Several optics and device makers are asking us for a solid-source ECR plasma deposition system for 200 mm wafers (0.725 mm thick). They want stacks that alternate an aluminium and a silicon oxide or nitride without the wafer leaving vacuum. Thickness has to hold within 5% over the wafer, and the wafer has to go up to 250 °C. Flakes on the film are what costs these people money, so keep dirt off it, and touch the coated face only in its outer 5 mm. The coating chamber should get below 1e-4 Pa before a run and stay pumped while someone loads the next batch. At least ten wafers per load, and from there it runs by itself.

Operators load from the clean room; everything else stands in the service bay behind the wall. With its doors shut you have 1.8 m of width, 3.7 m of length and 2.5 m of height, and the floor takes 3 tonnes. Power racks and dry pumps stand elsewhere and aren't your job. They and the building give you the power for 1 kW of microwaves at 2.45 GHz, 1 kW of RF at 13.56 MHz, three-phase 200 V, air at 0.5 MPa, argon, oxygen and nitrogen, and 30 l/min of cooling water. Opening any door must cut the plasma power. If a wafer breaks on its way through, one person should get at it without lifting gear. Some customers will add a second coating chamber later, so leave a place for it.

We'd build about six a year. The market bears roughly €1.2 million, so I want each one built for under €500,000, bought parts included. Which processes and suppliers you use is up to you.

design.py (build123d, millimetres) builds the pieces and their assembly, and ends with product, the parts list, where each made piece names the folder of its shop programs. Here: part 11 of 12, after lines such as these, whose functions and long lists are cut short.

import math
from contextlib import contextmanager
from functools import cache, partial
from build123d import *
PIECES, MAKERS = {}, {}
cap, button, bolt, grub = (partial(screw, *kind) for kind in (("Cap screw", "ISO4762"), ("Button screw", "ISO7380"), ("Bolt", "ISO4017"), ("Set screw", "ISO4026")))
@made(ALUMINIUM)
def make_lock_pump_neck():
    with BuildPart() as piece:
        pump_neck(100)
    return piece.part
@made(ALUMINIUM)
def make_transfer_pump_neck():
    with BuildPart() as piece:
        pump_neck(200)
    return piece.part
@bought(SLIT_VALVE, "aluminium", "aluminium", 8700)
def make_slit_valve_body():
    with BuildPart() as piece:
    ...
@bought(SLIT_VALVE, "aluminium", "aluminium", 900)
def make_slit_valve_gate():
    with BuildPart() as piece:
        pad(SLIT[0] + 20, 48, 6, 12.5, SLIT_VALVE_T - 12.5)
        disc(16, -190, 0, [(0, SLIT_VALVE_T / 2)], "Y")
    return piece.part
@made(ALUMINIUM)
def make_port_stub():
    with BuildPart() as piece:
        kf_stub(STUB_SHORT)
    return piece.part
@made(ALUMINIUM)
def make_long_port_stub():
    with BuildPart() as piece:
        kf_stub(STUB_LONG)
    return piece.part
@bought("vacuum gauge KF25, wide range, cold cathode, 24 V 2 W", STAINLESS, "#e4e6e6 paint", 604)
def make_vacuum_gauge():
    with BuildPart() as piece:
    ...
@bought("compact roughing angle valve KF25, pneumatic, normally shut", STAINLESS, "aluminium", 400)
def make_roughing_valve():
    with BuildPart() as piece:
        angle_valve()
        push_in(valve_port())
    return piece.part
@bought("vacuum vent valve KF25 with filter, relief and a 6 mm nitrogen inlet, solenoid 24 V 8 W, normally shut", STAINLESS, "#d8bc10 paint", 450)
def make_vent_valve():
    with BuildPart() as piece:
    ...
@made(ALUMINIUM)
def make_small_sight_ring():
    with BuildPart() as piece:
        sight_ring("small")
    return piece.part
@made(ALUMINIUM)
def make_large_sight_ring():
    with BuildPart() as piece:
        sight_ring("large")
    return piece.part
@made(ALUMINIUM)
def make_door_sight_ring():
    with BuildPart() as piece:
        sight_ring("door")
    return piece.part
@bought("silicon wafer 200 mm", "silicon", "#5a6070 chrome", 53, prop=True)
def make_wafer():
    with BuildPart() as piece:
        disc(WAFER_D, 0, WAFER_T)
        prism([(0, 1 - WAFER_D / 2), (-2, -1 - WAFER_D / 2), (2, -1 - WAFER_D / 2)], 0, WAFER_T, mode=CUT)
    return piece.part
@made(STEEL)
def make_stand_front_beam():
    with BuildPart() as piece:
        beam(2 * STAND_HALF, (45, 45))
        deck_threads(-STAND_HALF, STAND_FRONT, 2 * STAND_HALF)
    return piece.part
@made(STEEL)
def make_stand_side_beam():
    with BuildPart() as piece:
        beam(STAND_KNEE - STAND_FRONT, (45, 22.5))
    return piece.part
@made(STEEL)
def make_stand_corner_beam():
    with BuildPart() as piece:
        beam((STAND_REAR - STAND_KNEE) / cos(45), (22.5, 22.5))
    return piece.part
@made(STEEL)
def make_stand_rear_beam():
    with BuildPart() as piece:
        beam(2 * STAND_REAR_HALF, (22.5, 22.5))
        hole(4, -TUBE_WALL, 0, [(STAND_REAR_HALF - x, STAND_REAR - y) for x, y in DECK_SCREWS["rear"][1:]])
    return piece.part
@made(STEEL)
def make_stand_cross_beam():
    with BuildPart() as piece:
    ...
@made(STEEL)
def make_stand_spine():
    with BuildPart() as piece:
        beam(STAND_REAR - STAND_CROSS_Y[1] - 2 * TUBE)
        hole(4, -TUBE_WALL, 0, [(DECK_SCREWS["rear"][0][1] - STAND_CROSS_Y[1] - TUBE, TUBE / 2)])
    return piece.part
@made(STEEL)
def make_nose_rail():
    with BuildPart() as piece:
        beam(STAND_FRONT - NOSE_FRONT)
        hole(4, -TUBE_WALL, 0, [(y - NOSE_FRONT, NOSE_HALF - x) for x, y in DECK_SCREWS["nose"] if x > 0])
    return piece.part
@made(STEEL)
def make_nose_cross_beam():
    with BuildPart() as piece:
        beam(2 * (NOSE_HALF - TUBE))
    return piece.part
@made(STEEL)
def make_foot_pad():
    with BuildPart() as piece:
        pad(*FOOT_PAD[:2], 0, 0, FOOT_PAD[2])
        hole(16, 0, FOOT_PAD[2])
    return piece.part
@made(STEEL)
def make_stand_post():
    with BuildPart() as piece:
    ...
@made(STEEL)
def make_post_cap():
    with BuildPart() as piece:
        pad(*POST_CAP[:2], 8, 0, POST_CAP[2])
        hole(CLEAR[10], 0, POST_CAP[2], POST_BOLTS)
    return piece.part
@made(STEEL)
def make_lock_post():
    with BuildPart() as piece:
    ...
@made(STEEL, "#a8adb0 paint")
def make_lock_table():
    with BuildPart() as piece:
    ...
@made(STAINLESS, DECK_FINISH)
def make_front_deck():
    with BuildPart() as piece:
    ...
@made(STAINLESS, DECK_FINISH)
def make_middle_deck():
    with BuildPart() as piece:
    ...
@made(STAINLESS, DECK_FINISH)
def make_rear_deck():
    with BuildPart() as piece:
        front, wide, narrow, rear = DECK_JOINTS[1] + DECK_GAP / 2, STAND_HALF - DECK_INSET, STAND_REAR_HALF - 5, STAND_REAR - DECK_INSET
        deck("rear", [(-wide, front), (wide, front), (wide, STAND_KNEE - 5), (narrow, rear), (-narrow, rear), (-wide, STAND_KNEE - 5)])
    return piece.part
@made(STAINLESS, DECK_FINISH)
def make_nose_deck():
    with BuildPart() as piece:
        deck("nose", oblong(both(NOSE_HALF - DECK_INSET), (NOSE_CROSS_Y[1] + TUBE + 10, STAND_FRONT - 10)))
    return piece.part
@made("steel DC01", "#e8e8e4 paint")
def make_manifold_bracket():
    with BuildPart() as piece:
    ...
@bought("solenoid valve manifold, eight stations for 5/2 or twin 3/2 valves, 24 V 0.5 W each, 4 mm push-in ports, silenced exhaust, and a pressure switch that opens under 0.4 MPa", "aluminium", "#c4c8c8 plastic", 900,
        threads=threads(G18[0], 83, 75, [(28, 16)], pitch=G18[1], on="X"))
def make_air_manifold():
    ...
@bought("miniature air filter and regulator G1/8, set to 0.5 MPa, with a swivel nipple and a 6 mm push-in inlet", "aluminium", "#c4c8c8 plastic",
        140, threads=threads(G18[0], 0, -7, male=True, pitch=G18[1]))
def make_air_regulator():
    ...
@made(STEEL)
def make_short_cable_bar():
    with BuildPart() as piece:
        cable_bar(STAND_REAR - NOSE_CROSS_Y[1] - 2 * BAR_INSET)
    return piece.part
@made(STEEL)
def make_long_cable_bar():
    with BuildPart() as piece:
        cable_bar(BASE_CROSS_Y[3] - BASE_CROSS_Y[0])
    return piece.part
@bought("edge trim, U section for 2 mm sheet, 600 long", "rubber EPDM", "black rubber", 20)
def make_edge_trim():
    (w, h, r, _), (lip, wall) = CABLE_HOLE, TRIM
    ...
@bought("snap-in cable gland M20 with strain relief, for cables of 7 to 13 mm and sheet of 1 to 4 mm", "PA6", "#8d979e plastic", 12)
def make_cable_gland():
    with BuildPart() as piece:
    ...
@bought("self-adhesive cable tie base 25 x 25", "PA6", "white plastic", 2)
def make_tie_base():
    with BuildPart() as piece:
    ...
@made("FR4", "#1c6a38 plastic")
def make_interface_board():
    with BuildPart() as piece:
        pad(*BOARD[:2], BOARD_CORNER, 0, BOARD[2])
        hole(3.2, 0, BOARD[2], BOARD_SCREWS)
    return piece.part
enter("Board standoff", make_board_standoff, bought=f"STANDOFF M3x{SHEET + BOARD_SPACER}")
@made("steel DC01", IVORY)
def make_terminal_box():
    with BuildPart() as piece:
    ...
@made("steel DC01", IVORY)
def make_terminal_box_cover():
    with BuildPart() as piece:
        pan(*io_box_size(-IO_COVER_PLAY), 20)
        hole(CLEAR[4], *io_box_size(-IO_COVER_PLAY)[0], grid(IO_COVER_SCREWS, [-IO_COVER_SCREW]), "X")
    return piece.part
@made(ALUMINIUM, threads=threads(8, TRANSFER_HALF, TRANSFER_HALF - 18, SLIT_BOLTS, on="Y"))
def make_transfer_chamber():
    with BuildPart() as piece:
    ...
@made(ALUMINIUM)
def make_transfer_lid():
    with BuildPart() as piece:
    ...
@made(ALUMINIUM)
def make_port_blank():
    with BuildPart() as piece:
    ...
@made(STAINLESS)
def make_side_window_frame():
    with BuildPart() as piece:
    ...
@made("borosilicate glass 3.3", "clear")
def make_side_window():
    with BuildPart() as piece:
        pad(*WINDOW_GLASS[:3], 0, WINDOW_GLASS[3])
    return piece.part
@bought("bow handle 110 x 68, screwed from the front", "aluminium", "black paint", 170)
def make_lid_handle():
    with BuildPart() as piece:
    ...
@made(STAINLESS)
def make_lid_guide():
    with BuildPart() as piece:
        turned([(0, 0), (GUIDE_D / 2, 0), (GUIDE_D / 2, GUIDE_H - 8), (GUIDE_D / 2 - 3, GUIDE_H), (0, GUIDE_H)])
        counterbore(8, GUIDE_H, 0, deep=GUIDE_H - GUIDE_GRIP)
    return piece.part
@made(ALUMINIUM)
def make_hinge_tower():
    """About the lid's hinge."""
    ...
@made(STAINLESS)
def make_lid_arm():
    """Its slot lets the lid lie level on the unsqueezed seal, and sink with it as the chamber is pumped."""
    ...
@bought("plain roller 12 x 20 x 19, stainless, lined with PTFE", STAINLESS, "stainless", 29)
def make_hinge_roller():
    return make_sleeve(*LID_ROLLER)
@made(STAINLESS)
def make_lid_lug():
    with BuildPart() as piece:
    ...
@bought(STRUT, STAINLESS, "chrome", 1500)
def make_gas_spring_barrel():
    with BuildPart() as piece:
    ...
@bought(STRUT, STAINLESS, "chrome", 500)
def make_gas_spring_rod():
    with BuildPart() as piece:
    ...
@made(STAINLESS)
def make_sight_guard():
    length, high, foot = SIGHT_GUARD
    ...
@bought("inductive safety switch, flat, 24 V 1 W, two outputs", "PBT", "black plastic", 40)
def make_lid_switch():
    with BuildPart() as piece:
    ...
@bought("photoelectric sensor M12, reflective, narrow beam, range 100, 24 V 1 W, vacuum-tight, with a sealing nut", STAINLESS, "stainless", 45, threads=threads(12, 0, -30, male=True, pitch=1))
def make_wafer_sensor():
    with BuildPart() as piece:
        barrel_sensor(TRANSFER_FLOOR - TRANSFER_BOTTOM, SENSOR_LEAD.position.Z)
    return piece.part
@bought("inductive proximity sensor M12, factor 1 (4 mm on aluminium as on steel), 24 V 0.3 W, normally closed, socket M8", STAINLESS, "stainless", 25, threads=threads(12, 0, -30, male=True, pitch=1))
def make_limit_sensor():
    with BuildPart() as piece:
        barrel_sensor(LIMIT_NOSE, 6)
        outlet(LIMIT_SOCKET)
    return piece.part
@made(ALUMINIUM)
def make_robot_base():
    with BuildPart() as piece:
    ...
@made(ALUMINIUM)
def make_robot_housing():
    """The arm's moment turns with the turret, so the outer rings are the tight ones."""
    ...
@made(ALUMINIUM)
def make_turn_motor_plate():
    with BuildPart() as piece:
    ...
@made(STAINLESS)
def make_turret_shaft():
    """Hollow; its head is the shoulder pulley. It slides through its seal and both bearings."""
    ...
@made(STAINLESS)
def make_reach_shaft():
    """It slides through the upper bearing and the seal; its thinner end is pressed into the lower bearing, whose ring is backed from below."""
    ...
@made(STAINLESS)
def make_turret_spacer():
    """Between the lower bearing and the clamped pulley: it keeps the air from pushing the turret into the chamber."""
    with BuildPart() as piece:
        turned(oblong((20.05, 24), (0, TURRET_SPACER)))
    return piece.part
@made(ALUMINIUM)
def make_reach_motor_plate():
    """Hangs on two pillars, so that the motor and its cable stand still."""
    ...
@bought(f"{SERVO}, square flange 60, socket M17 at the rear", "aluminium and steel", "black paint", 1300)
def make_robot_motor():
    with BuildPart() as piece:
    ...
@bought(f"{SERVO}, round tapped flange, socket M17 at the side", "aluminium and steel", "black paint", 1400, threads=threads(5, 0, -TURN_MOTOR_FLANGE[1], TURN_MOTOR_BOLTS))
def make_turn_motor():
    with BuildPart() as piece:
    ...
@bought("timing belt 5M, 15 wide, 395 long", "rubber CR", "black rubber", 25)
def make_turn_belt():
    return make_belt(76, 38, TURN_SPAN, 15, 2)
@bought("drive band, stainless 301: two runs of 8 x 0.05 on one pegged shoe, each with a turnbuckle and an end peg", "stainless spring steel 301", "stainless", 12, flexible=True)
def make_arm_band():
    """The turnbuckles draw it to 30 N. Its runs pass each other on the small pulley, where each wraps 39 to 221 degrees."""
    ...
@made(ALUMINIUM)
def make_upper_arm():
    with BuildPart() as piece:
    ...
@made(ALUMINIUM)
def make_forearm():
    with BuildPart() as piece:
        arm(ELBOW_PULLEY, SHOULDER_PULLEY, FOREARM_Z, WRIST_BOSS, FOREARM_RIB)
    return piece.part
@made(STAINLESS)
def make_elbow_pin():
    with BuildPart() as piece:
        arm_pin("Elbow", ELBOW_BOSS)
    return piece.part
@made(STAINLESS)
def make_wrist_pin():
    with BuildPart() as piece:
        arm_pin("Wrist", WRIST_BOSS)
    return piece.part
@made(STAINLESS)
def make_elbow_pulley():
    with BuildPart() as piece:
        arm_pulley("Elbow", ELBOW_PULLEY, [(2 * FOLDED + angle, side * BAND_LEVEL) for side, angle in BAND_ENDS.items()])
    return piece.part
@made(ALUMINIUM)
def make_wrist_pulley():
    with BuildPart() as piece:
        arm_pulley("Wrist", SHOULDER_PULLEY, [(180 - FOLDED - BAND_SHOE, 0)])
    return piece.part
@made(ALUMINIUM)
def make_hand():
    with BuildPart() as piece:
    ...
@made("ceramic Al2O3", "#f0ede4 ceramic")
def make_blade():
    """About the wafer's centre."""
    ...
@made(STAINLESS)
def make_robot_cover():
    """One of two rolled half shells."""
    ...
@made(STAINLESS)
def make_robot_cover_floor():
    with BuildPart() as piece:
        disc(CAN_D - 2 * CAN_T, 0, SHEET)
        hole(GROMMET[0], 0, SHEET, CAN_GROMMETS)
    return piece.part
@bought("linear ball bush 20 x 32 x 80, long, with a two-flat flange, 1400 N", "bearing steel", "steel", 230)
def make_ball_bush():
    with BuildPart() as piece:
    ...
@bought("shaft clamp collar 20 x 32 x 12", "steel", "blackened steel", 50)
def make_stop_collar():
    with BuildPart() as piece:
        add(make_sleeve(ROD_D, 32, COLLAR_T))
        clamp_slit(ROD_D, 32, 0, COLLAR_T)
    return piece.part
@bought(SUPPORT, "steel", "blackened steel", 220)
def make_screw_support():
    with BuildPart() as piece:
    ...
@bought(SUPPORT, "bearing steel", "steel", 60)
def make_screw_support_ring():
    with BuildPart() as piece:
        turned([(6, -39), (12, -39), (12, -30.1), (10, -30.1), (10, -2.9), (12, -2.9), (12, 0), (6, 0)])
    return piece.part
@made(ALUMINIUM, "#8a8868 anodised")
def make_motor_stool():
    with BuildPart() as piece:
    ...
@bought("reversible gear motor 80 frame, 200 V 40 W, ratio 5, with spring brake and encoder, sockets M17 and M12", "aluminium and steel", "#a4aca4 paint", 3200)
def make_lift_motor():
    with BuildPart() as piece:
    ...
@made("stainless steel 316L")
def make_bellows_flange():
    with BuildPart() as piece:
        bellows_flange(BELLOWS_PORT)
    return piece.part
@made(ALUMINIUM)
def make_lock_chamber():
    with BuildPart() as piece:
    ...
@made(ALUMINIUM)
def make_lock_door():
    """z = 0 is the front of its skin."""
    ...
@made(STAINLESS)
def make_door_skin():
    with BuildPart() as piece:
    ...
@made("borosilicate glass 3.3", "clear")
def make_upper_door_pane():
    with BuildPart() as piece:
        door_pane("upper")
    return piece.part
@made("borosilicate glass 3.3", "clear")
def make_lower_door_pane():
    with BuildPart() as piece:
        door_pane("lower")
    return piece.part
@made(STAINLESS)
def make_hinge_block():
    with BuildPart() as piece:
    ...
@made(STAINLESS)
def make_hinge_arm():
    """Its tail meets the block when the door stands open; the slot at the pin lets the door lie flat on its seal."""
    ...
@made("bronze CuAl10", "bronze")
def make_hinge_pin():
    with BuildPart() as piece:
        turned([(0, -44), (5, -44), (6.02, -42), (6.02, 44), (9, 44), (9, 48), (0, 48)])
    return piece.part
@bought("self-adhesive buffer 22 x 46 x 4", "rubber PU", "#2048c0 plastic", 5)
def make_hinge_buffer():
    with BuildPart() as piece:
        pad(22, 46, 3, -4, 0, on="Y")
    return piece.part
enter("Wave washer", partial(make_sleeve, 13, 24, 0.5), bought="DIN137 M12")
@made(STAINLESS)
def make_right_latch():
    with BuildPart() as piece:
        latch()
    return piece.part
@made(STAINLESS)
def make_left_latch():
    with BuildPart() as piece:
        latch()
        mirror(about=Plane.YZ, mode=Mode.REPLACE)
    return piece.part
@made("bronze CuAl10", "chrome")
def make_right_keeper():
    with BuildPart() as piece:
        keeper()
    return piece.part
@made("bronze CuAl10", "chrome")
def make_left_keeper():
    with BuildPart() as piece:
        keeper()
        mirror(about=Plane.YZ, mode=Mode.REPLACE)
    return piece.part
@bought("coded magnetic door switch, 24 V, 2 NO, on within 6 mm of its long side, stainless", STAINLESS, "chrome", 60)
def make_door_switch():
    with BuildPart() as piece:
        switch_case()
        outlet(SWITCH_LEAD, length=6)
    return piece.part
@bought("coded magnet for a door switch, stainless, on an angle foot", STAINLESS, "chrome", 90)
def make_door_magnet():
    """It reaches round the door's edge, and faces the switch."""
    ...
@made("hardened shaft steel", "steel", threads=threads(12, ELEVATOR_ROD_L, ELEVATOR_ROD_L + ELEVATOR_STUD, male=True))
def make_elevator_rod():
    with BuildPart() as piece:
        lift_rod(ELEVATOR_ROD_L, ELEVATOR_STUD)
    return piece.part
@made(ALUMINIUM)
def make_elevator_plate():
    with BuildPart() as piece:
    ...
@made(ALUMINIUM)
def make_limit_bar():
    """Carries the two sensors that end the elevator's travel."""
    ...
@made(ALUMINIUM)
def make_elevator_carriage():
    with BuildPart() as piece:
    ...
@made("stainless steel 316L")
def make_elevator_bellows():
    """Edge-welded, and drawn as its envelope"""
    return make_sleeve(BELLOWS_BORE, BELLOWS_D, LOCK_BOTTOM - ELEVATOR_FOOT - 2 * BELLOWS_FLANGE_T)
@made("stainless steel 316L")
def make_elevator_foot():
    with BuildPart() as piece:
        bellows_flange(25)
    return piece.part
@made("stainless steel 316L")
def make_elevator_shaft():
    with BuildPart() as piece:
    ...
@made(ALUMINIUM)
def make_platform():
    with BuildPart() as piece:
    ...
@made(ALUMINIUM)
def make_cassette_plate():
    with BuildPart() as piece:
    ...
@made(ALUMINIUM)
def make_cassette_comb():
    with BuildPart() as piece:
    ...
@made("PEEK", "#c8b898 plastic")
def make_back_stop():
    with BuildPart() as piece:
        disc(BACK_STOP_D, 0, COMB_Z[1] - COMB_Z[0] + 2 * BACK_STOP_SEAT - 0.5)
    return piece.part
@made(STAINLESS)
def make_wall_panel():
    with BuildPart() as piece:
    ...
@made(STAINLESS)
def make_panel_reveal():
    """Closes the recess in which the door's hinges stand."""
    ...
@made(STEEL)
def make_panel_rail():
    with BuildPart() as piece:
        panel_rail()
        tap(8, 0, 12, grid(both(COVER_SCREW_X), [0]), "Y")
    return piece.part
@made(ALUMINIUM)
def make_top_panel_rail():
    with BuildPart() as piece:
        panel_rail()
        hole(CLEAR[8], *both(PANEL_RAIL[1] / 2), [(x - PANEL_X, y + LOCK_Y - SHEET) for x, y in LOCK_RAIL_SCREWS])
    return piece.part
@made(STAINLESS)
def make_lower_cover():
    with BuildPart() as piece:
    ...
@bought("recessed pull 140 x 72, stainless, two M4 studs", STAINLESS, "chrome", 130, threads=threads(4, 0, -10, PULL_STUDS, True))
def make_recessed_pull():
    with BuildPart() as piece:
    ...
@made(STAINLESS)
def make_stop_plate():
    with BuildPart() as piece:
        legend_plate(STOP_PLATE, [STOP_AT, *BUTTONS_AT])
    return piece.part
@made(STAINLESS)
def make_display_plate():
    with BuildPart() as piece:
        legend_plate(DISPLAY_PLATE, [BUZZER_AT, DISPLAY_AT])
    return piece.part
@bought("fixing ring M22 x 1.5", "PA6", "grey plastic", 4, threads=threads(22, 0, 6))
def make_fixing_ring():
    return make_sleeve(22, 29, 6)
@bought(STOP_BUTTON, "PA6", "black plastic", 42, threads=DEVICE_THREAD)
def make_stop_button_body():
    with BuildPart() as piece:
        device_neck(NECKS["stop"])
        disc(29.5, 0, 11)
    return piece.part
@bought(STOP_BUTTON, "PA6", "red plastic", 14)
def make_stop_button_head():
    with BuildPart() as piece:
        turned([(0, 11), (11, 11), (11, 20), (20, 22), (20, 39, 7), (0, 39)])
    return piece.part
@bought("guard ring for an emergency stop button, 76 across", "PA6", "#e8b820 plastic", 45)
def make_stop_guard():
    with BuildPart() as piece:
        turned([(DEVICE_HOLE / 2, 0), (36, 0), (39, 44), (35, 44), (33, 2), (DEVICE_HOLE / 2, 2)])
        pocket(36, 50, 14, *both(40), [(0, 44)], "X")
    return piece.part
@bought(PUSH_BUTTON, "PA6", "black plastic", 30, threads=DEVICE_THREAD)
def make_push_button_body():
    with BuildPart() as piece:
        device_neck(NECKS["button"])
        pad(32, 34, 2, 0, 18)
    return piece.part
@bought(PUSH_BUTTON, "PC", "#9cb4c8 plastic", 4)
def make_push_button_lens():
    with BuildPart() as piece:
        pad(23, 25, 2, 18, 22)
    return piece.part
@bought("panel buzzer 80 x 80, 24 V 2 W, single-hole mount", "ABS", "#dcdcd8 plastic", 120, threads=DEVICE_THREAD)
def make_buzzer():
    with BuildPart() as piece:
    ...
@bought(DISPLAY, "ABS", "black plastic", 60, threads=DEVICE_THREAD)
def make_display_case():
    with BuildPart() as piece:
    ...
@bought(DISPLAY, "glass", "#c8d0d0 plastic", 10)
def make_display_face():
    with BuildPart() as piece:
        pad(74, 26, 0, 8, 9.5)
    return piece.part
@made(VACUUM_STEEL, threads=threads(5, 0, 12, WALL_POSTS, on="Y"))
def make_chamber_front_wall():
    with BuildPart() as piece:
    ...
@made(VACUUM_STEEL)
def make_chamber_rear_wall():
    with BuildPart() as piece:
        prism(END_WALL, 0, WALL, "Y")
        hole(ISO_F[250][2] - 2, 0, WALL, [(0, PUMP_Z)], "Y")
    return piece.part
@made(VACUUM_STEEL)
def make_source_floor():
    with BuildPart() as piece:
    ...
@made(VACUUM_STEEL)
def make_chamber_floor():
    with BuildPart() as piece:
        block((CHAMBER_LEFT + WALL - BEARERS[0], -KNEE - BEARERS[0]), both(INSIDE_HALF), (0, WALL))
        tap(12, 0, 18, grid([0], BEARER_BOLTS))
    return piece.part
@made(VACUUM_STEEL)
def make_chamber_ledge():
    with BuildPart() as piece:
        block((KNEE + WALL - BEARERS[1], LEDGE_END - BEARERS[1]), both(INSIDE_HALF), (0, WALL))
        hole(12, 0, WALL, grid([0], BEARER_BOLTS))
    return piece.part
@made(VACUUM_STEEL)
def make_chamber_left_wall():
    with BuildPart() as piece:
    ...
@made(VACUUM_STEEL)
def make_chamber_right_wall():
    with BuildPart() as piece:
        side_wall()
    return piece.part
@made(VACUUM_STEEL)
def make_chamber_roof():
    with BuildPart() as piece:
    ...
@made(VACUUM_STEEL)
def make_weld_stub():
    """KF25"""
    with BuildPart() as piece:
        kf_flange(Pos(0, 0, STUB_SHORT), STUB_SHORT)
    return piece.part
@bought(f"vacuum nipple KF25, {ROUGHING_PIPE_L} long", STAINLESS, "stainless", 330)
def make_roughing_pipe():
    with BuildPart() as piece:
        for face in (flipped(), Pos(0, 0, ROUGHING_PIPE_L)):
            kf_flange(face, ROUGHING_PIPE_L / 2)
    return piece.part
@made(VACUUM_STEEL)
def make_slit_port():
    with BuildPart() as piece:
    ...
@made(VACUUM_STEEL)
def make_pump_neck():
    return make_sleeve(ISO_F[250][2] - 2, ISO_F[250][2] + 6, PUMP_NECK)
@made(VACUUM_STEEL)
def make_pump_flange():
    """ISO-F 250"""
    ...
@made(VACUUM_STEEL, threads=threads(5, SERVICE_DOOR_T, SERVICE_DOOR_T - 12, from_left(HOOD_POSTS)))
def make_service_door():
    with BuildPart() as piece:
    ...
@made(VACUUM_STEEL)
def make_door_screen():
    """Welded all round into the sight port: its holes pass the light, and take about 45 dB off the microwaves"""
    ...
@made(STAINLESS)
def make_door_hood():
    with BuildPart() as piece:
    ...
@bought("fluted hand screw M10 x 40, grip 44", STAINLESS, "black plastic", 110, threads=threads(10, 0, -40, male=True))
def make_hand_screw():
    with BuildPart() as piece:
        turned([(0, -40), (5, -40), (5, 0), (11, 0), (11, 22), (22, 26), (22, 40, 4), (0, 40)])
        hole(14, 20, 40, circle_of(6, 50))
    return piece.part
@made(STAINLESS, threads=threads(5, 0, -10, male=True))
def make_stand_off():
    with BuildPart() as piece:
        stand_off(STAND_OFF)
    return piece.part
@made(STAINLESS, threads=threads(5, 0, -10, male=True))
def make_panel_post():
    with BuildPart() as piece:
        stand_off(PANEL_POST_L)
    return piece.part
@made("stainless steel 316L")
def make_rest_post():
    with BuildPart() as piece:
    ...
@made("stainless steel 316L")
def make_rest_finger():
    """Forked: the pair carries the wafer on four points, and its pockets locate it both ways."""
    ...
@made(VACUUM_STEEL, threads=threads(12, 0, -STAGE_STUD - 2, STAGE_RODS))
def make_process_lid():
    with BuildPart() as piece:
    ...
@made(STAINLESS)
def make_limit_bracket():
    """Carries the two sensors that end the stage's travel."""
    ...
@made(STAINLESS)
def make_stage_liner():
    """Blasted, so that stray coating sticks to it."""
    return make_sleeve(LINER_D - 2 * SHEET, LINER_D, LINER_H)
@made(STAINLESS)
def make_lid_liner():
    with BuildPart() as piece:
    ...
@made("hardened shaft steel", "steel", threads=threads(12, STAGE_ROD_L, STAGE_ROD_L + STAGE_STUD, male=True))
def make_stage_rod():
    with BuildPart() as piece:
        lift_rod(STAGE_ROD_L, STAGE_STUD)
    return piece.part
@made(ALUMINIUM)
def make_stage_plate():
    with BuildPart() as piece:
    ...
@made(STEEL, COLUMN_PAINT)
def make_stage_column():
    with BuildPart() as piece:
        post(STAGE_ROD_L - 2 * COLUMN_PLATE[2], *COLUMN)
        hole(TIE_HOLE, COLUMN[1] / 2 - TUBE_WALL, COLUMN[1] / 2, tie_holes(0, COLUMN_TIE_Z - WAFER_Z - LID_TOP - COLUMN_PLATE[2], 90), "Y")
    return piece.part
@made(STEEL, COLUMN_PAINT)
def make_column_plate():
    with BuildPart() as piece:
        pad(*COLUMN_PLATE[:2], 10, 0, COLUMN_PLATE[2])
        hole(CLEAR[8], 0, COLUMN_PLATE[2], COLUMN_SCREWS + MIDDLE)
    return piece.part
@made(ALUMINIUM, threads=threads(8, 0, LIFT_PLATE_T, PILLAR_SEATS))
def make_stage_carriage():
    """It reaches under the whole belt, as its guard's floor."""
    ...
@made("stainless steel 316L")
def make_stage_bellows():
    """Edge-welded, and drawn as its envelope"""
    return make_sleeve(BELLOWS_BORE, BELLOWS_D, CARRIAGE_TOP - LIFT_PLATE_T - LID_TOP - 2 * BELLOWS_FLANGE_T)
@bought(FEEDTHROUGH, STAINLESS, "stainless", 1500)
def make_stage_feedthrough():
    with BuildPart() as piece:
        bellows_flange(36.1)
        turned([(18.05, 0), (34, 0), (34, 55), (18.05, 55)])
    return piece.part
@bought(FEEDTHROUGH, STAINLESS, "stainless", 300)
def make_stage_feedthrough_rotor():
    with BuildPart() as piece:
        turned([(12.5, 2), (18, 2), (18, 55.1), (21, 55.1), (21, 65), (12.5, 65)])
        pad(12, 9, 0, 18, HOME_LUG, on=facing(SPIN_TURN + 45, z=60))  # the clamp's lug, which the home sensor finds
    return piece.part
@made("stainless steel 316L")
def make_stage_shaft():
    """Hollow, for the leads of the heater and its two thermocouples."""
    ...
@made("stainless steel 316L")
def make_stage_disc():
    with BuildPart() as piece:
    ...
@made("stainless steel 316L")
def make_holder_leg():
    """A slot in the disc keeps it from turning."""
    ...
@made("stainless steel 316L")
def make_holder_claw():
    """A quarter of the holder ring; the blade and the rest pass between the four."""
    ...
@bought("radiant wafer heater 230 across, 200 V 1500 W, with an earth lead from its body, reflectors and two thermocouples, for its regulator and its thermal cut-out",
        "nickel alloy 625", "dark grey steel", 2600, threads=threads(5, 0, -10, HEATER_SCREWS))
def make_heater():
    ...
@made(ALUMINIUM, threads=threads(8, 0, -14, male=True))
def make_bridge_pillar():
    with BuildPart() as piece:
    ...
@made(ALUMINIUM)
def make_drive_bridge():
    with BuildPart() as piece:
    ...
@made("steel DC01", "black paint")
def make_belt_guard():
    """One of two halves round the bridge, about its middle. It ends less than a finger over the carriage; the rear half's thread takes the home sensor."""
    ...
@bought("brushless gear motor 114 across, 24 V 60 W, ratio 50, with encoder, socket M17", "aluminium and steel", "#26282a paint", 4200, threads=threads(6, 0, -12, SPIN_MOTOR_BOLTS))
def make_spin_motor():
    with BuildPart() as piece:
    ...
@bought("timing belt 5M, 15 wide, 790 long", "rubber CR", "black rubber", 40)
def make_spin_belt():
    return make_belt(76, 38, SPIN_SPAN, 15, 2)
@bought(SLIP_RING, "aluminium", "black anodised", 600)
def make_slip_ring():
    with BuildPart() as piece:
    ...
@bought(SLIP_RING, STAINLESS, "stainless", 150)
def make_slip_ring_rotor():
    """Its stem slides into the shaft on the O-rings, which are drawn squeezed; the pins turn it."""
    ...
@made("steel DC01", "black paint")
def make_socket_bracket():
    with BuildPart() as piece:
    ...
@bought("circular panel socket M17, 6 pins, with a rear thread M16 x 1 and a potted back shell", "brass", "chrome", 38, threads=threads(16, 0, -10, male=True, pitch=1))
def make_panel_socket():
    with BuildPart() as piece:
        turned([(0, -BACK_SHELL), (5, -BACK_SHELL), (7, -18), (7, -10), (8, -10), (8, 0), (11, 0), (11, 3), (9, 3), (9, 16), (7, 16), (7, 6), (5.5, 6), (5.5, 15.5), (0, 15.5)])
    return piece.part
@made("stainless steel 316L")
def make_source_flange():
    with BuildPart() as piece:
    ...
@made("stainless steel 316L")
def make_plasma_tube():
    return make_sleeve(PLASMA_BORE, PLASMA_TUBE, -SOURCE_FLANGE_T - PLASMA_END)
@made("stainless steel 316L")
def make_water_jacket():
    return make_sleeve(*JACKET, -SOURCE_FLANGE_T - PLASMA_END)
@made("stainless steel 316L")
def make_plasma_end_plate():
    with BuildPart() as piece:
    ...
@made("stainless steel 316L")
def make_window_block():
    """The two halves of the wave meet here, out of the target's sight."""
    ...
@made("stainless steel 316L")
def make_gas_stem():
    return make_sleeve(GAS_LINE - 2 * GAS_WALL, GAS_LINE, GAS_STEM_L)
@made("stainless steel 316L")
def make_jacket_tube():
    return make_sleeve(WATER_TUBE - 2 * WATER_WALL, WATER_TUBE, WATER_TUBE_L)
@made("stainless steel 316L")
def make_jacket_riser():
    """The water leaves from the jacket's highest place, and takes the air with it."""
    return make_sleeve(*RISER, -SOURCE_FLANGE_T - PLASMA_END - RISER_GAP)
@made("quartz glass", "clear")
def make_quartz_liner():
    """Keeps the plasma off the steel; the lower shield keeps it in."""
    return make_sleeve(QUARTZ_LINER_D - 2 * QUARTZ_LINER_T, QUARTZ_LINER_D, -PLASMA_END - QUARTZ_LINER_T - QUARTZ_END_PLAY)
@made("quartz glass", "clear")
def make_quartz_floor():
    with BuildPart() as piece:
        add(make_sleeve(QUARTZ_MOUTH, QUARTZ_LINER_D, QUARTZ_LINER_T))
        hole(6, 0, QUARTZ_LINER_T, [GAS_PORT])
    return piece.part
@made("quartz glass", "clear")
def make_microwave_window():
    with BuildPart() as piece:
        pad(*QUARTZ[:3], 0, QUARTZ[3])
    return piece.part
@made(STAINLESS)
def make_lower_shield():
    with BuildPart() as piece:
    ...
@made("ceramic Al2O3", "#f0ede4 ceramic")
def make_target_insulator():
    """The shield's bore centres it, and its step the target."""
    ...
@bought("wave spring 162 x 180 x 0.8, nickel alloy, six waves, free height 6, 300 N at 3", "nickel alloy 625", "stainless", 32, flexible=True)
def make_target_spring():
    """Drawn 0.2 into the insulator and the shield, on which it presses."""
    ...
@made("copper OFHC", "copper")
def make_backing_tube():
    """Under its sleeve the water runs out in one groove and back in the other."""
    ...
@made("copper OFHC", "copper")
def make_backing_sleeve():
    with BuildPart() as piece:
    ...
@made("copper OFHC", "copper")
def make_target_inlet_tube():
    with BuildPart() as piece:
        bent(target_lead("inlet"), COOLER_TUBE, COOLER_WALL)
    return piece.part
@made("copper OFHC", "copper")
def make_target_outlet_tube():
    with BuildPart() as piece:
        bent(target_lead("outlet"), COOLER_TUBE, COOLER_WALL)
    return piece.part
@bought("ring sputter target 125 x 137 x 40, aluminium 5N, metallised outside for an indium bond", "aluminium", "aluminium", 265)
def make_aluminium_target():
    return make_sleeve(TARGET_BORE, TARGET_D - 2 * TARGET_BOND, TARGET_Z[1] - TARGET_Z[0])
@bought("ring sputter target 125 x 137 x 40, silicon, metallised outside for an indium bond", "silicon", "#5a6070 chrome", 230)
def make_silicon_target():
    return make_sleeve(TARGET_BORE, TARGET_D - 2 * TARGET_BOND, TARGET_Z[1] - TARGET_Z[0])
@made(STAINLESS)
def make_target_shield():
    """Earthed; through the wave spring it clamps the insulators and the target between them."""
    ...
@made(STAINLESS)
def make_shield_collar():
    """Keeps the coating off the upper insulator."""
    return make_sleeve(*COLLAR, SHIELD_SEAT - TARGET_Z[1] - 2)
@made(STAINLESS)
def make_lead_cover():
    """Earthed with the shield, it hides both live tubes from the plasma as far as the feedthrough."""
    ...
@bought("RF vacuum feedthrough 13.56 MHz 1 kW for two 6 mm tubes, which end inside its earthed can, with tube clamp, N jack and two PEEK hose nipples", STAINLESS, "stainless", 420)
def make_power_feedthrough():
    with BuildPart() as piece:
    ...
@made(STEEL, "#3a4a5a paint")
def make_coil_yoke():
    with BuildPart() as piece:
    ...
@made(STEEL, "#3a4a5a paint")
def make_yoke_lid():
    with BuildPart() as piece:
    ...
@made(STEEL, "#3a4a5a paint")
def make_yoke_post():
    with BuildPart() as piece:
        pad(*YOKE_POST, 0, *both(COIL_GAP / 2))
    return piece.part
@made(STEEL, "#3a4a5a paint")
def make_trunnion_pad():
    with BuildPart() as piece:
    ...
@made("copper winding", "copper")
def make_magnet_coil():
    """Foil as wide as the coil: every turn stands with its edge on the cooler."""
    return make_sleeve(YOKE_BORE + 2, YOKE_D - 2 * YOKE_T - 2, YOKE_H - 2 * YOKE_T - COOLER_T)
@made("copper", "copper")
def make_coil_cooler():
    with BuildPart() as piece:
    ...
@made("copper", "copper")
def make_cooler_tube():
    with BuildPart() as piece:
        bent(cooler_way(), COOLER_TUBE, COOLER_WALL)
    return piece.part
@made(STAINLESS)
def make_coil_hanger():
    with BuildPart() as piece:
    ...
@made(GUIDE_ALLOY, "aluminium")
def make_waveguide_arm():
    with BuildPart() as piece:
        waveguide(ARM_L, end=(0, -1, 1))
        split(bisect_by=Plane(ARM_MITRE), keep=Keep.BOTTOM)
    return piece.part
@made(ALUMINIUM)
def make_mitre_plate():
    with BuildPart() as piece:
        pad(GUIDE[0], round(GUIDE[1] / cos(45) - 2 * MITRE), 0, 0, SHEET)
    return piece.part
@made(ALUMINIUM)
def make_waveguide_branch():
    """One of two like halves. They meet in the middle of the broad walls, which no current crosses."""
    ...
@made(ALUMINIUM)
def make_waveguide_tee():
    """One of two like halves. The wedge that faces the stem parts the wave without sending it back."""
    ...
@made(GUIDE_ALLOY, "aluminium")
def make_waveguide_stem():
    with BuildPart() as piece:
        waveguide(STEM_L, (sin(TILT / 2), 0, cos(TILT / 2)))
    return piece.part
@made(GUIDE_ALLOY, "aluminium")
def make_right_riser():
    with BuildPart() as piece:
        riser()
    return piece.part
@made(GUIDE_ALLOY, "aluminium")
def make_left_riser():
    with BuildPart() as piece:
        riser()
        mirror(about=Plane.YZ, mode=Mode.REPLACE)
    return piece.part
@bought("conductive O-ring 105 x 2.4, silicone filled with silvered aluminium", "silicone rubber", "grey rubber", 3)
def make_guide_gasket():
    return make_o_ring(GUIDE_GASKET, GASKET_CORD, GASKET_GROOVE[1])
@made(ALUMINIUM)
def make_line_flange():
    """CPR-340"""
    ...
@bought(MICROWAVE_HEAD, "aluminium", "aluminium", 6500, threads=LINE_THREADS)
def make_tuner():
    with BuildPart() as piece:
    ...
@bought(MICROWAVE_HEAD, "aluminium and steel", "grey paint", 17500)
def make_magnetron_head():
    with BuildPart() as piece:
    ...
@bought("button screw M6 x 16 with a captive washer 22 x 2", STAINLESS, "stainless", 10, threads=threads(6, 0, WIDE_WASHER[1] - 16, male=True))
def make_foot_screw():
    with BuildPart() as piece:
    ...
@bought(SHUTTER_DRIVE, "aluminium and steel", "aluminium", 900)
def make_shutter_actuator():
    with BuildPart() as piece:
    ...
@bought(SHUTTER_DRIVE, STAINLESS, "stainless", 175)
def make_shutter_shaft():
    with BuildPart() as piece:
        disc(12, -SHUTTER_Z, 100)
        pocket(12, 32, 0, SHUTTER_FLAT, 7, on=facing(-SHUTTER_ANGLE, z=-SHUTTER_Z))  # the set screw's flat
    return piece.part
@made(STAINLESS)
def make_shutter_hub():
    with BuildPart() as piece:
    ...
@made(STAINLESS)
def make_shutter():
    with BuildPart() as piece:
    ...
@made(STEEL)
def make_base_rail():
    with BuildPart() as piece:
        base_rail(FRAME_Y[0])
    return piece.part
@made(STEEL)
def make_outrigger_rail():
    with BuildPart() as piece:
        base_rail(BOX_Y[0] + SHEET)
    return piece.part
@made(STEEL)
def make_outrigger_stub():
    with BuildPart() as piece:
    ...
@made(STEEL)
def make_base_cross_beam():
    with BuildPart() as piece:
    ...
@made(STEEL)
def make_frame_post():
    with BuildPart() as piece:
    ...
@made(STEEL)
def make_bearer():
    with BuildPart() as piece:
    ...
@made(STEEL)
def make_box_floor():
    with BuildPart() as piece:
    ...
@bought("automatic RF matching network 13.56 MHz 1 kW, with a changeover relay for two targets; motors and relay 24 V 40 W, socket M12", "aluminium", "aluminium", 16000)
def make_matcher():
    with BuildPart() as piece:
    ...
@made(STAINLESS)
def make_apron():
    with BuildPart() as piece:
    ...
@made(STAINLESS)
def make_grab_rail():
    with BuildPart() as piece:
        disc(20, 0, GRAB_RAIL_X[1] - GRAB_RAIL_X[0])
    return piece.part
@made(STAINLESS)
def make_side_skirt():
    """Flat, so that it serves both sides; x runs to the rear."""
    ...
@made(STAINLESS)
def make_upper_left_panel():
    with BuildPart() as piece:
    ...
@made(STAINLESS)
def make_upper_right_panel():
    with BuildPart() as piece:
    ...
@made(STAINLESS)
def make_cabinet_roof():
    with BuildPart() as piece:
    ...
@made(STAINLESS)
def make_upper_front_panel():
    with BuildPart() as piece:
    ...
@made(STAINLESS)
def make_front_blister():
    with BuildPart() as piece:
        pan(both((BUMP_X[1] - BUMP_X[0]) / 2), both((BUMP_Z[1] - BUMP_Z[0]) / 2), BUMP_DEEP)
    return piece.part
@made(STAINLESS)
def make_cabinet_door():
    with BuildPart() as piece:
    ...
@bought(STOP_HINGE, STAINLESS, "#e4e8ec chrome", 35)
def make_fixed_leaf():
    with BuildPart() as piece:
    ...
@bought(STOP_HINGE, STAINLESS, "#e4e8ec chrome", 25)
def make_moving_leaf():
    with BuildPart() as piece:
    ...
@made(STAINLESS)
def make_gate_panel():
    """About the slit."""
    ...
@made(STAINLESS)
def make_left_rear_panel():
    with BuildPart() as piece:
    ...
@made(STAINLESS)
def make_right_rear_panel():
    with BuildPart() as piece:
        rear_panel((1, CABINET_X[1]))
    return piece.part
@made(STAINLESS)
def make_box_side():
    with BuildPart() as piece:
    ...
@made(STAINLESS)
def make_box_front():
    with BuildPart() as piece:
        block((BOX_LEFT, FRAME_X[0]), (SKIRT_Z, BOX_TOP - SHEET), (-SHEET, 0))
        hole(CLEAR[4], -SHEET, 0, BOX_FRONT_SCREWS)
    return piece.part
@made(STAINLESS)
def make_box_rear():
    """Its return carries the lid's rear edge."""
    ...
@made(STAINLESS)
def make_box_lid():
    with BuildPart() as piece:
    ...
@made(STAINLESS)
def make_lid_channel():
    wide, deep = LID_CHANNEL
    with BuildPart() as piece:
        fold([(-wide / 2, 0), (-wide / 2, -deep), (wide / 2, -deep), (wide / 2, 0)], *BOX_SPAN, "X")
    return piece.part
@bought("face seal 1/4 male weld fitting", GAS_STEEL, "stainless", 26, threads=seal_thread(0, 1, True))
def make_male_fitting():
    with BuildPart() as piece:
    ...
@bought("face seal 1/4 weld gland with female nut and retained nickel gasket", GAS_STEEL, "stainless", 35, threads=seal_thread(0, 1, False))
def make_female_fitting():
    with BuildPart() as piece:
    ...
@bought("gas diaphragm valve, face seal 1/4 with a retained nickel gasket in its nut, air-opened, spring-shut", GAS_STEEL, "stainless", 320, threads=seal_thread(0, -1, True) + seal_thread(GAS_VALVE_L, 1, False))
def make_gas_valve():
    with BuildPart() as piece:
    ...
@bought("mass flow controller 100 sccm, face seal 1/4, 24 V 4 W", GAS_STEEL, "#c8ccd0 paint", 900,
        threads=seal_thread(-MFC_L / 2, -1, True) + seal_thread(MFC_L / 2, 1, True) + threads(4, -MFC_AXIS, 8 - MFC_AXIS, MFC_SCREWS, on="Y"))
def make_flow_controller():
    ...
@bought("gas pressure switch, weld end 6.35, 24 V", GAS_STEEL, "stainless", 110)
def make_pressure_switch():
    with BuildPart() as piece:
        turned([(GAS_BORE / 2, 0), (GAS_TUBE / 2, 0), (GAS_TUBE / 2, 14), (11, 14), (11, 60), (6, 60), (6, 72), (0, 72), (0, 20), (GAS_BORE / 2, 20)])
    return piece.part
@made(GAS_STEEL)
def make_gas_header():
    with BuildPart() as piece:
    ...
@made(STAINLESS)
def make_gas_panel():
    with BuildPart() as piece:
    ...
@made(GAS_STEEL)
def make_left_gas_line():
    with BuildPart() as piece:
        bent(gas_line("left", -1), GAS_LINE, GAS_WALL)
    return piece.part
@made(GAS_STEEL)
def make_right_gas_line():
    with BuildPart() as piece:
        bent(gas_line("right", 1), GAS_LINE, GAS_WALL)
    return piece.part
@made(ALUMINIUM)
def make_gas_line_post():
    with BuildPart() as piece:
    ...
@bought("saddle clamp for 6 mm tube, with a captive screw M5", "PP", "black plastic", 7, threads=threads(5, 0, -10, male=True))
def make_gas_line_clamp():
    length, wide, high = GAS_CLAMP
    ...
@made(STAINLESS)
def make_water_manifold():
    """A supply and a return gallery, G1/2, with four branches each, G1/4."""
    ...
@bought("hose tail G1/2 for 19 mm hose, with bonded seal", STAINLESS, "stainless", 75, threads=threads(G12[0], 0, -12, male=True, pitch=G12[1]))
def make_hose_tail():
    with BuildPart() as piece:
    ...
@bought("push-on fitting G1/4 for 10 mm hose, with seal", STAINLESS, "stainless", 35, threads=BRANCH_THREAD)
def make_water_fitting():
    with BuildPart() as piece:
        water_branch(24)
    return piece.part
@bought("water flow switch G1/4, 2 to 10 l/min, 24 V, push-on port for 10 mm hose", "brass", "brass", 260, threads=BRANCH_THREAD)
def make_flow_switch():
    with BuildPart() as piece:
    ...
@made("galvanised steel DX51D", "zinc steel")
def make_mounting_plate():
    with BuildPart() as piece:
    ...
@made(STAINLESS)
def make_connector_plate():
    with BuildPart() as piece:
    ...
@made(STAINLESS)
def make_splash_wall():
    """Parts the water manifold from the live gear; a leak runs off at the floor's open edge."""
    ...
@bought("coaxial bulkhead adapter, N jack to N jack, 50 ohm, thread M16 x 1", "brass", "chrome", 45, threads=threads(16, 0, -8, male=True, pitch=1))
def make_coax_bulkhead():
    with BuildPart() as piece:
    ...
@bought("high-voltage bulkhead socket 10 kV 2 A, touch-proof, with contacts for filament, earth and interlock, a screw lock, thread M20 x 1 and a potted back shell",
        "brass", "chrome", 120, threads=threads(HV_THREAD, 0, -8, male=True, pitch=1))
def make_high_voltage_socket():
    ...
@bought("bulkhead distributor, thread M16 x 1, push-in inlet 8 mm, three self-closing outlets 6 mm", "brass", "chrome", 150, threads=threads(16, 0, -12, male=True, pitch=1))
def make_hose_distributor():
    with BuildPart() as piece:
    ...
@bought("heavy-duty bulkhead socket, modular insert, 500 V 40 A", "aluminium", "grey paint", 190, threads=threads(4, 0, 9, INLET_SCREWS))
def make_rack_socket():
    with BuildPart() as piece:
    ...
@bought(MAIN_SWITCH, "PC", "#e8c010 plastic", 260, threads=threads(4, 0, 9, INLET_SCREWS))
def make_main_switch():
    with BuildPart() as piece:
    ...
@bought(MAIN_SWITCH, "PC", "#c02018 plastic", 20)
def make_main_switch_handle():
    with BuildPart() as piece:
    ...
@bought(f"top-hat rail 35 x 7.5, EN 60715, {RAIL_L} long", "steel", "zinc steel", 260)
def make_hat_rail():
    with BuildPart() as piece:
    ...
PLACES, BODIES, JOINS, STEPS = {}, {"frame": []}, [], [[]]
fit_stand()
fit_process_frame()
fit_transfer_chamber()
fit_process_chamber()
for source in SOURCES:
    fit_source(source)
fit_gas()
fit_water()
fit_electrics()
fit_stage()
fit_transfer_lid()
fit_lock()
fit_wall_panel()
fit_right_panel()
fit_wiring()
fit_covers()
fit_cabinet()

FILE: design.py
def copies(piece):
    return [place * MAKERS[piece]() for place in PLACES[piece]]


if __name__ == "__main__":
    assembly = Compound(children=[
        *copies("Stand front beam"),  # Stand front beam
        *copies("Stand side beam"),  # Stand side beam
        *copies("Stand corner beam"),  # Stand corner beam
        *copies("Stand rear beam"),  # Stand rear beam
        *copies("Stand cross beam"),  # Stand cross beam
        *copies("Stand spine"),  # Stand spine
        *copies("Nose rail"),  # Nose rail
        *copies("Nose cross beam"),  # Nose cross beam
        *copies("Foot pad"),  # Foot pad
        *copies("Stand post"),  # Stand post
        *copies("Post cap"),  # Post cap
        *copies("Lock post"),  # Lock post
        *copies("Lock table"),  # Lock table
        *copies("Panel rail"),  # Panel rail
        *copies("Short cable bar"),  # Short cable bar
        *copies("Levelling foot 137"),  # Levelling foot 137
        *copies("Front deck"),  # Front deck
        *copies("Button screw M4x8"),  # Button screw M4x8
        *copies("Middle deck"),  # Middle deck
        *copies("Rear deck"),  # Rear deck
        *copies("Nose deck"),  # Nose deck
        *copies("Edge trim"),  # Edge trim
        *copies("Grommet 28"),  # Grommet 28
        *copies("Button screw M5x10"),  # Button screw M5x10
        *copies("Duct 800"),  # Duct 800
        *copies("Duct 205"),  # Duct 205
        *copies("Duct 710"),  # Duct 710
        *copies("Duct 500"),  # Duct 500
        *copies("Manifold bracket"),  # Manifold bracket
        *copies("Air manifold"),  # Air manifold
        *copies("Cap screw M4x12"),  # Cap screw M4x12
        *copies("Air regulator"),  # Air regulator
        *copies("Terminal box"),  # Terminal box
        *copies("Board standoff"),  # Board standoff
        *copies("Interface board"),  # Interface board
        *copies("Cap screw M3x8"),  # Cap screw M3x8
        *copies("Base rail"),  # Base rail
        *copies("Base cross beam"),  # Base cross beam
        *copies("Outrigger stub"),  # Outrigger stub
        *copies("Outrigger rail"),  # Outrigger rail
        *copies("Frame post"),  # Frame post
        *copies("Bearer"),  # Bearer
        *copies("Long cable bar"),  # Long cable bar
        *copies("Levelling foot 157"),  # Levelling foot 157
        *copies("Box floor"),  # Box floor
        *copies("Button screw M6x8"),  # Button screw M6x8
        *copies("Grommet 50"),  # Grommet 50
        *copies("Matcher"),  # Matcher
        *copies("Apron"),  # Apron
        *copies("Grab rail"),  # Grab rail
        *copies("Transfer chamber"),  # Transfer chamber
        *copies("Transfer pump neck"),  # Transfer pump neck
        *copies("Long port stub"),  # Long port stub
        *copies("Wafer sensor"),  # Wafer sensor
        *copies("Robot base"),  # Robot base
        *copies("Fluid seal 40 outer"),  # Fluid seal 40 outer
        *copies("Fluid seal 40 inner"),  # Fluid seal 40 inner
        *copies("Robot housing"),  # Robot housing
        *copies("Bearing 6008 outer"),  # Bearing 6008 outer
        *copies("Bearing 6008 inner"),  # Bearing 6008 inner
        *copies("Cap screw M5x35"),  # Cap screw M5x35
        *copies("Turn motor plate"),  # Turn motor plate
        *copies("Turn motor"),  # Turn motor
        *copies("Turn motor shaft"),  # Turn motor shaft
        *copies("Cap screw M5x20"),  # Cap screw M5x20
        *copies("Cap screw M5x14"),  # Cap screw M5x14
        *copies("Turret shaft"),  # Turret shaft
        *copies("Vacuum bearing 6802 outer"),  # Vacuum bearing 6802 outer
        *copies("Vacuum bearing 6802 inner"),  # Vacuum bearing 6802 inner
        *copies("Fluid seal 20 outer"),  # Fluid seal 20 outer
        *copies("Fluid seal 20 inner"),  # Fluid seal 20 inner
        *copies("Vacuum bearing 6804 outer"),  # Vacuum bearing 6804 outer
        *copies("Vacuum bearing 6804 inner"),  # Vacuum bearing 6804 inner
        *copies("Reach shaft"),  # Reach shaft
        *copies("Turret spacer"),  # Turret spacer
        *copies("Timing pulley 76x40"),  # Timing pulley 76x40
        *copies("Timing pulley 38x12"),  # Timing pulley 38x12
        *copies("Turn belt"),  # Turn belt
        *copies("Bridge pillar"),  # Bridge pillar
        *copies("Coupling 12x12"),  # Coupling 12x12
        *copies("Reach motor plate"),  # Reach motor plate
        *copies("Cap screw M6x20"),  # Cap screw M6x20
        *copies("Robot motor"),  # Robot motor
        *copies("Robot motor shaft"),  # Robot motor shaft
        *copies("Cap screw M8x35"),  # Cap screw M8x35
        *copies("Robot cover"),  # Robot cover
        *copies("Robot cover floor"),  # Robot cover floor
        *copies("Button screw M4x10"),  # Button screw M4x10
        *copies("Upper arm"),  # Upper arm
        *copies("Elbow pin"),  # Elbow pin
        *copies("Elbow pulley"),  # Elbow pulley
        *copies("Set screw M4x6"),  # Set screw M4x6
        *copies("Cap screw M4x10"),  # Cap screw M4x10
        *copies("Arm band"),  # Arm band
        *copies("Forearm"),  # Forearm
        *copies("Wrist pin"),  # Wrist pin
        *copies("Wrist pulley"),  # Wrist pulley
        *copies("Hand"),  # Hand
        *copies("Blade"),  # Blade
        *copies("Wafer"),  # Wafer
        *copies("Centring ring ISO200"),  # Centring ring ISO200
        *copies("Pump valve body 200"),  # Pump valve body 200
        *copies("Pump valve gate 200"),  # Pump valve gate 200
        *copies("Bolt M10x35"),  # Bolt M10x35
        *copies("Turbo pump 820"),  # Turbo pump 820
        *copies("Centring ring KF40"),  # Centring ring KF40
        *copies("Backing valve KF40"),  # Backing valve KF40
        *copies("Wing clamp half KF40"),  # Wing clamp half KF40
        *copies("Plain clamp half KF40"),  # Plain clamp half KF40
        *copies("Centring ring KF25"),  # Centring ring KF25
        *copies("Vacuum gauge"),  # Vacuum gauge
        *copies("Wing clamp half KF25"),  # Wing clamp half KF25
        *copies("Plain clamp half KF25"),  # Plain clamp half KF25
        *copies("Vent valve"),  # Vent valve
        *copies("Roughing valve"),  # Roughing valve
        *copies("O ring 262x72"),  # O ring 262x72
        *copies("Port blank"),  # Port blank
        *copies("Bolt M12x40"),  # Bolt M12x40
        *copies("O ring 208x66"),  # O ring 208x66
        *copies("Side window"),  # Side window
        *copies("Side window frame"),  # Side window frame
        *copies("O ring 40"),  # O ring 40
        *copies("Sight glass 56"),  # Sight glass 56
        *copies("Small sight ring"),  # Small sight ring
        *copies("Slit valve body"),  # Slit valve body
        *copies("Slit valve gate"),  # Slit valve gate
        *copies("Stud M8x100"),  # Stud M8x100
        *copies("Chamber front wall"),  # Chamber front wall
        *copies("Source floor"),  # Source floor
        *copies("Chamber floor"),  # Chamber floor
        *copies("Chamber left wall"),  # Chamber left wall
        *copies("Chamber right wall"),  # Chamber right wall
        *copies("Chamber rear wall"),  # Chamber rear wall
        *copies("Chamber roof"),  # Chamber roof
        *copies("Rest post"),  # Rest post
        *copies("Weld stub"),  # Weld stub
        *copies("Chamber ledge"),  # Chamber ledge
        *copies("Slit port"),  # Slit port
        *copies("Pump neck"),  # Pump neck
        *copies("Pump flange"),  # Pump flange
        *copies("Nut M8"),  # Nut M8
        *copies("Cap screw M12x20"),  # Cap screw M12x20
        *copies("Centring ring ISO250"),  # Centring ring ISO250
        *copies("Pump valve body 250"),  # Pump valve body 250
        *copies("Pump valve gate 250"),  # Pump valve gate 250
        *copies("Turbo pump 1300"),  # Turbo pump 1300
        *copies("Roughing pipe"),  # Roughing pipe
        *copies("O ring 386x206"),  # O ring 386x206
        *copies("Service door"),  # Service door
        *copies("Door screen"),  # Door screen
        *copies("Hinge block"),  # Hinge block
        *copies("Hinge arm"),  # Hinge arm
        *copies("Hinge pin"),  # Hinge pin
        *copies("Cap screw M8x50"),  # Cap screw M8x50
        *copies("Cap screw M6x30"),  # Cap screw M6x30
        *copies("O ring 138"),  # O ring 138
        *copies("Sight glass 156"),  # Sight glass 156
        *copies("Door sight ring"),  # Door sight ring
        *copies("Lid switch"),  # Lid switch
        *copies("Cap screw M4x20"),  # Cap screw M4x20
        *copies("Stand off"),  # Stand off
        *copies("Hand screw"),  # Hand screw
        *copies("O ring 243"),  # O ring 243
        *copies("Source flange"),  # Source flange
        *copies("Plasma tube"),  # Plasma tube
        *copies("Water jacket"),  # Water jacket
        *copies("Plasma end plate"),  # Plasma end plate
        *copies("Jacket riser"),  # Jacket riser
        *copies("Window block"),  # Window block
        *copies("Jacket tube"),  # Jacket tube
        *copies("Gas stem"),  # Gas stem
        *copies("Male fitting"),  # Male fitting
        *copies("Quartz floor"),  # Quartz floor
        *copies("Quartz liner"),  # Quartz liner
        *copies("Lower shield"),  # Lower shield
        *copies("Target insulator"),  # Target insulator
        *copies("Target spring"),  # Target spring
        *copies("O ring 98x53"),  # O ring 98x53
        *copies("Microwave window"),  # Microwave window
        *copies("Cap screw M8x25"),  # Cap screw M8x25
        *copies("O ring 29"),  # O ring 29
        *copies("Shutter actuator"),  # Shutter actuator
        *copies("Shutter shaft"),  # Shutter shaft
        *copies("Power feedthrough"),  # Power feedthrough
        *copies("Backing tube"),  # Backing tube
        *copies("Backing sleeve"),  # Backing sleeve
        *copies("Target inlet tube"),  # Target inlet tube
        *copies("Target outlet tube"),  # Target outlet tube
        *copies("Aluminium target"),  # Aluminium target
        *copies("Target shield"),  # Target shield
        *copies("Shield collar"),  # Shield collar
        *copies("Lead cover"),  # Lead cover
        *copies("Shutter hub"),  # Shutter hub
        *copies("Shutter"),  # Shutter
        *copies("Set screw M6x12"),  # Set screw M6x12
        *copies("Coil yoke"),  # Coil yoke
        *copies("Yoke post"),  # Yoke post
        *copies("Trunnion pad"),  # Trunnion pad
        *copies("Coil cooler"),  # Coil cooler
        *copies("Cooler tube"),  # Cooler tube
        *copies("Magnet coil"),  # Magnet coil
        *copies("Yoke lid"),  # Yoke lid
        *copies("Coil hanger"),  # Coil hanger
        *copies("Shoulder screw 12x16"),  # Shoulder screw 12x16
        *copies("Waveguide branch"),  # Waveguide branch
        *copies("Waveguide arm"),  # Waveguide arm
        *copies("Guide gasket"),  # Guide gasket
        *copies("Waveguide tee"),  # Waveguide tee
        *copies("Waveguide stem"),  # Waveguide stem
        *copies("Right riser"),  # Right riser
        *copies("Mitre plate"),  # Mitre plate
        *copies("Line flange"),  # Line flange
        *copies("Tuner"),  # Tuner
        *copies("Magnetron head"),  # Magnetron head
        *copies("Foot screw"),  # Foot screw
        *copies("Silicon target"),  # Silicon target
        *copies("Left riser"),  # Left riser
        *copies("Left gas line"),  # Left gas line
        *copies("Female fitting"),  # Female fitting
        *copies("Right gas line"),  # Right gas line
        *copies("Gas line post"),  # Gas line post
        *copies("Gas line clamp"),  # Gas line clamp
        *copies("Gas panel"),  # Gas panel
        *copies("Flow controller"),  # Flow controller
        *copies("Gas valve"),  # Gas valve
        *copies("Gas header"),  # Gas header
        *copies("Pressure switch"),  # Pressure switch
        *copies("Water manifold"),  # Water manifold
        *copies("Cap screw M6x45"),  # Cap screw M6x45
        *copies("Hose tail"),  # Hose tail
        *copies("Water fitting"),  # Water fitting
        *copies("Flow switch"),  # Flow switch
        *copies("Mounting plate"),  # Mounting plate
        *copies("Hat rail"),  # Hat rail
        *copies("Circuit breaker"),  # Circuit breaker
        *copies("Contactor"),  # Contactor
        *copies("Heater relay"),  # Heater relay
        *copies("Power supply"),  # Power supply
        *copies("Lift drive"),  # Lift drive
        *copies("Terminal strip"),  # Terminal strip
        *copies("Controller"),  # Controller
        *copies("Safety relay"),  # Safety relay
        *copies("Servo drive"),  # Servo drive
        *copies("Heat limiter"),  # Heat limiter
        *copies("Hose distributor"),  # Hose distributor
        *copies("Connector plate"),  # Connector plate
        *copies("Main switch"),  # Main switch
        *copies("Main switch handle"),  # Main switch handle
        *copies("Rack socket"),  # Rack socket
        *copies("Coax bulkhead"),  # Coax bulkhead
        *copies("High voltage socket"),  # High voltage socket
        *copies("Rest finger"),  # Rest finger
        *copies("O ring 445"),  # O ring 445
        *copies("Process lid"),  # Process lid
        *copies("Lid liner"),  # Lid liner
        *copies("Stage liner"),  # Stage liner
        *copies("O ring 51"),  # O ring 51
        *copies("Bellows flange"),  # Bellows flange
        *copies("Stage bellows"),  # Stage bellows
        *copies("Stage rod"),  # Stage rod
        *copies("Stop collar"),  # Stop collar
        *copies("Stage carriage"),  # Stage carriage
        *copies("Ball bush"),  # Ball bush
        *copies("Stage ball screw"),  # Stage ball screw
        *copies("Stage ball nut"),  # Stage ball nut
        *copies("Stage plate"),  # Stage plate
        *copies("Screw support"),  # Screw support
        *copies("Screw support ring"),  # Screw support ring
        *copies("Motor stool"),  # Motor stool
        *copies("Lift motor"),  # Lift motor
        *copies("Lift motor shaft"),  # Lift motor shaft
        *copies("Cap screw M6x90"),  # Cap screw M6x90
        *copies("Stage column"),  # Stage column
        *copies("Column plate"),  # Column plate
        *copies("Stage feedthrough"),  # Stage feedthrough
        *copies("Stage feedthrough rotor"),  # Stage feedthrough rotor
        *copies("Stage shaft"),  # Stage shaft
        *copies("Stage disc"),  # Stage disc
        *copies("Heater"),  # Heater
        *copies("Holder claw"),  # Holder claw
        *copies("Holder leg"),  # Holder leg
        *copies("Timing pulley 76x25"),  # Timing pulley 76x25
        *copies("Drive bridge"),  # Drive bridge
        *copies("Spin motor"),  # Spin motor
        *copies("Spin motor shaft"),  # Spin motor shaft
        *copies("Socket bracket"),  # Socket bracket
        *copies("Panel socket"),  # Panel socket
        *copies("Spin belt"),  # Spin belt
        *copies("Slip ring"),  # Slip ring
        *copies("Slip ring rotor"),  # Slip ring rotor
        *copies("Belt guard"),  # Belt guard
        *copies("Limit sensor"),  # Limit sensor
        *copies("Limit bracket"),  # Limit bracket
        *copies("Cap screw M10x45"),  # Cap screw M10x45
        *copies("O ring 893"),  # O ring 893
        *copies("Lid guide"),  # Lid guide
        *copies("Hinge tower"),  # Hinge tower
        *copies("Transfer lid"),  # Transfer lid
        *copies("Lid arm"),  # Lid arm
        *copies("Hinge roller"),  # Hinge roller
        *copies("Shoulder screw 12x30"),  # Shoulder screw 12x30
        *copies("Lid lug"),  # Lid lug
        *copies("O ring 80"),  # O ring 80
        *copies("Sight glass 98"),  # Sight glass 98
        *copies("Large sight ring"),  # Large sight ring
        *copies("Cap screw M5x65"),  # Cap screw M5x65
        *copies("Sight guard"),  # Sight guard
        *copies("Lid handle"),  # Lid handle
        *copies("Gas spring rod"),  # Gas spring rod
        *copies("Gas spring barrel"),  # Gas spring barrel
        *copies("Lock chamber"),  # Lock chamber
        *copies("Lock pump neck"),  # Lock pump neck
        *copies("Port stub"),  # Port stub
        *copies("Elevator foot"),  # Elevator foot
        *copies("Elevator shaft"),  # Elevator shaft
        *copies("Elevator bellows"),  # Elevator bellows
        *copies("Elevator rod"),  # Elevator rod
        *copies("Elevator carriage"),  # Elevator carriage
        *copies("Elevator ball screw"),  # Elevator ball screw
        *copies("Elevator ball nut"),  # Elevator ball nut
        *copies("Elevator plate"),  # Elevator plate
        *copies("Limit bar"),  # Limit bar
        *copies("Platform"),  # Platform
        *copies("Dowel 6x20"),  # Dowel 6x20
        *copies("Centring ring ISO100"),  # Centring ring ISO100
        *copies("Pump valve body 100"),  # Pump valve body 100
        *copies("Pump valve gate 100"),  # Pump valve gate 100
        *copies("Bolt M8x30"),  # Bolt M8x30
        *copies("Turbo pump 350"),  # Turbo pump 350
        *copies("Backing valve KF25"),  # Backing valve KF25
        *copies("Cap screw M8x90"),  # Cap screw M8x90
        *copies("Cassette plate"),  # Cassette plate
        *copies("Cassette comb"),  # Cassette comb
        *copies("Back stop"),  # Back stop
        *copies("O ring 326x571"),  # O ring 326x571
        *copies("Lock door"),  # Lock door
        *copies("O ring 66x190"),  # O ring 66x190
        *copies("Upper door pane"),  # Upper door pane
        *copies("O ring 66x254"),  # O ring 66x254
        *copies("Lower door pane"),  # Lower door pane
        *copies("Door skin"),  # Door skin
        *copies("Door magnet"),  # Door magnet
        *copies("Hinge buffer"),  # Hinge buffer
        *copies("Left keeper"),  # Left keeper
        *copies("Wave washer"),  # Wave washer
        *copies("Left latch"),  # Left latch
        *copies("Right keeper"),  # Right keeper
        *copies("Right latch"),  # Right latch
        *copies("Door switch"),  # Door switch
        *copies("Panel reveal"),  # Panel reveal
        *copies("Top panel rail"),  # Top panel rail
        *copies("Wall panel"),  # Wall panel
        *copies("Stop plate"),  # Stop plate
        *copies("Display plate"),  # Display plate
        *copies("Stop guard"),  # Stop guard
        *copies("Stop button body"),  # Stop button body
        *copies("Stop button head"),  # Stop button head
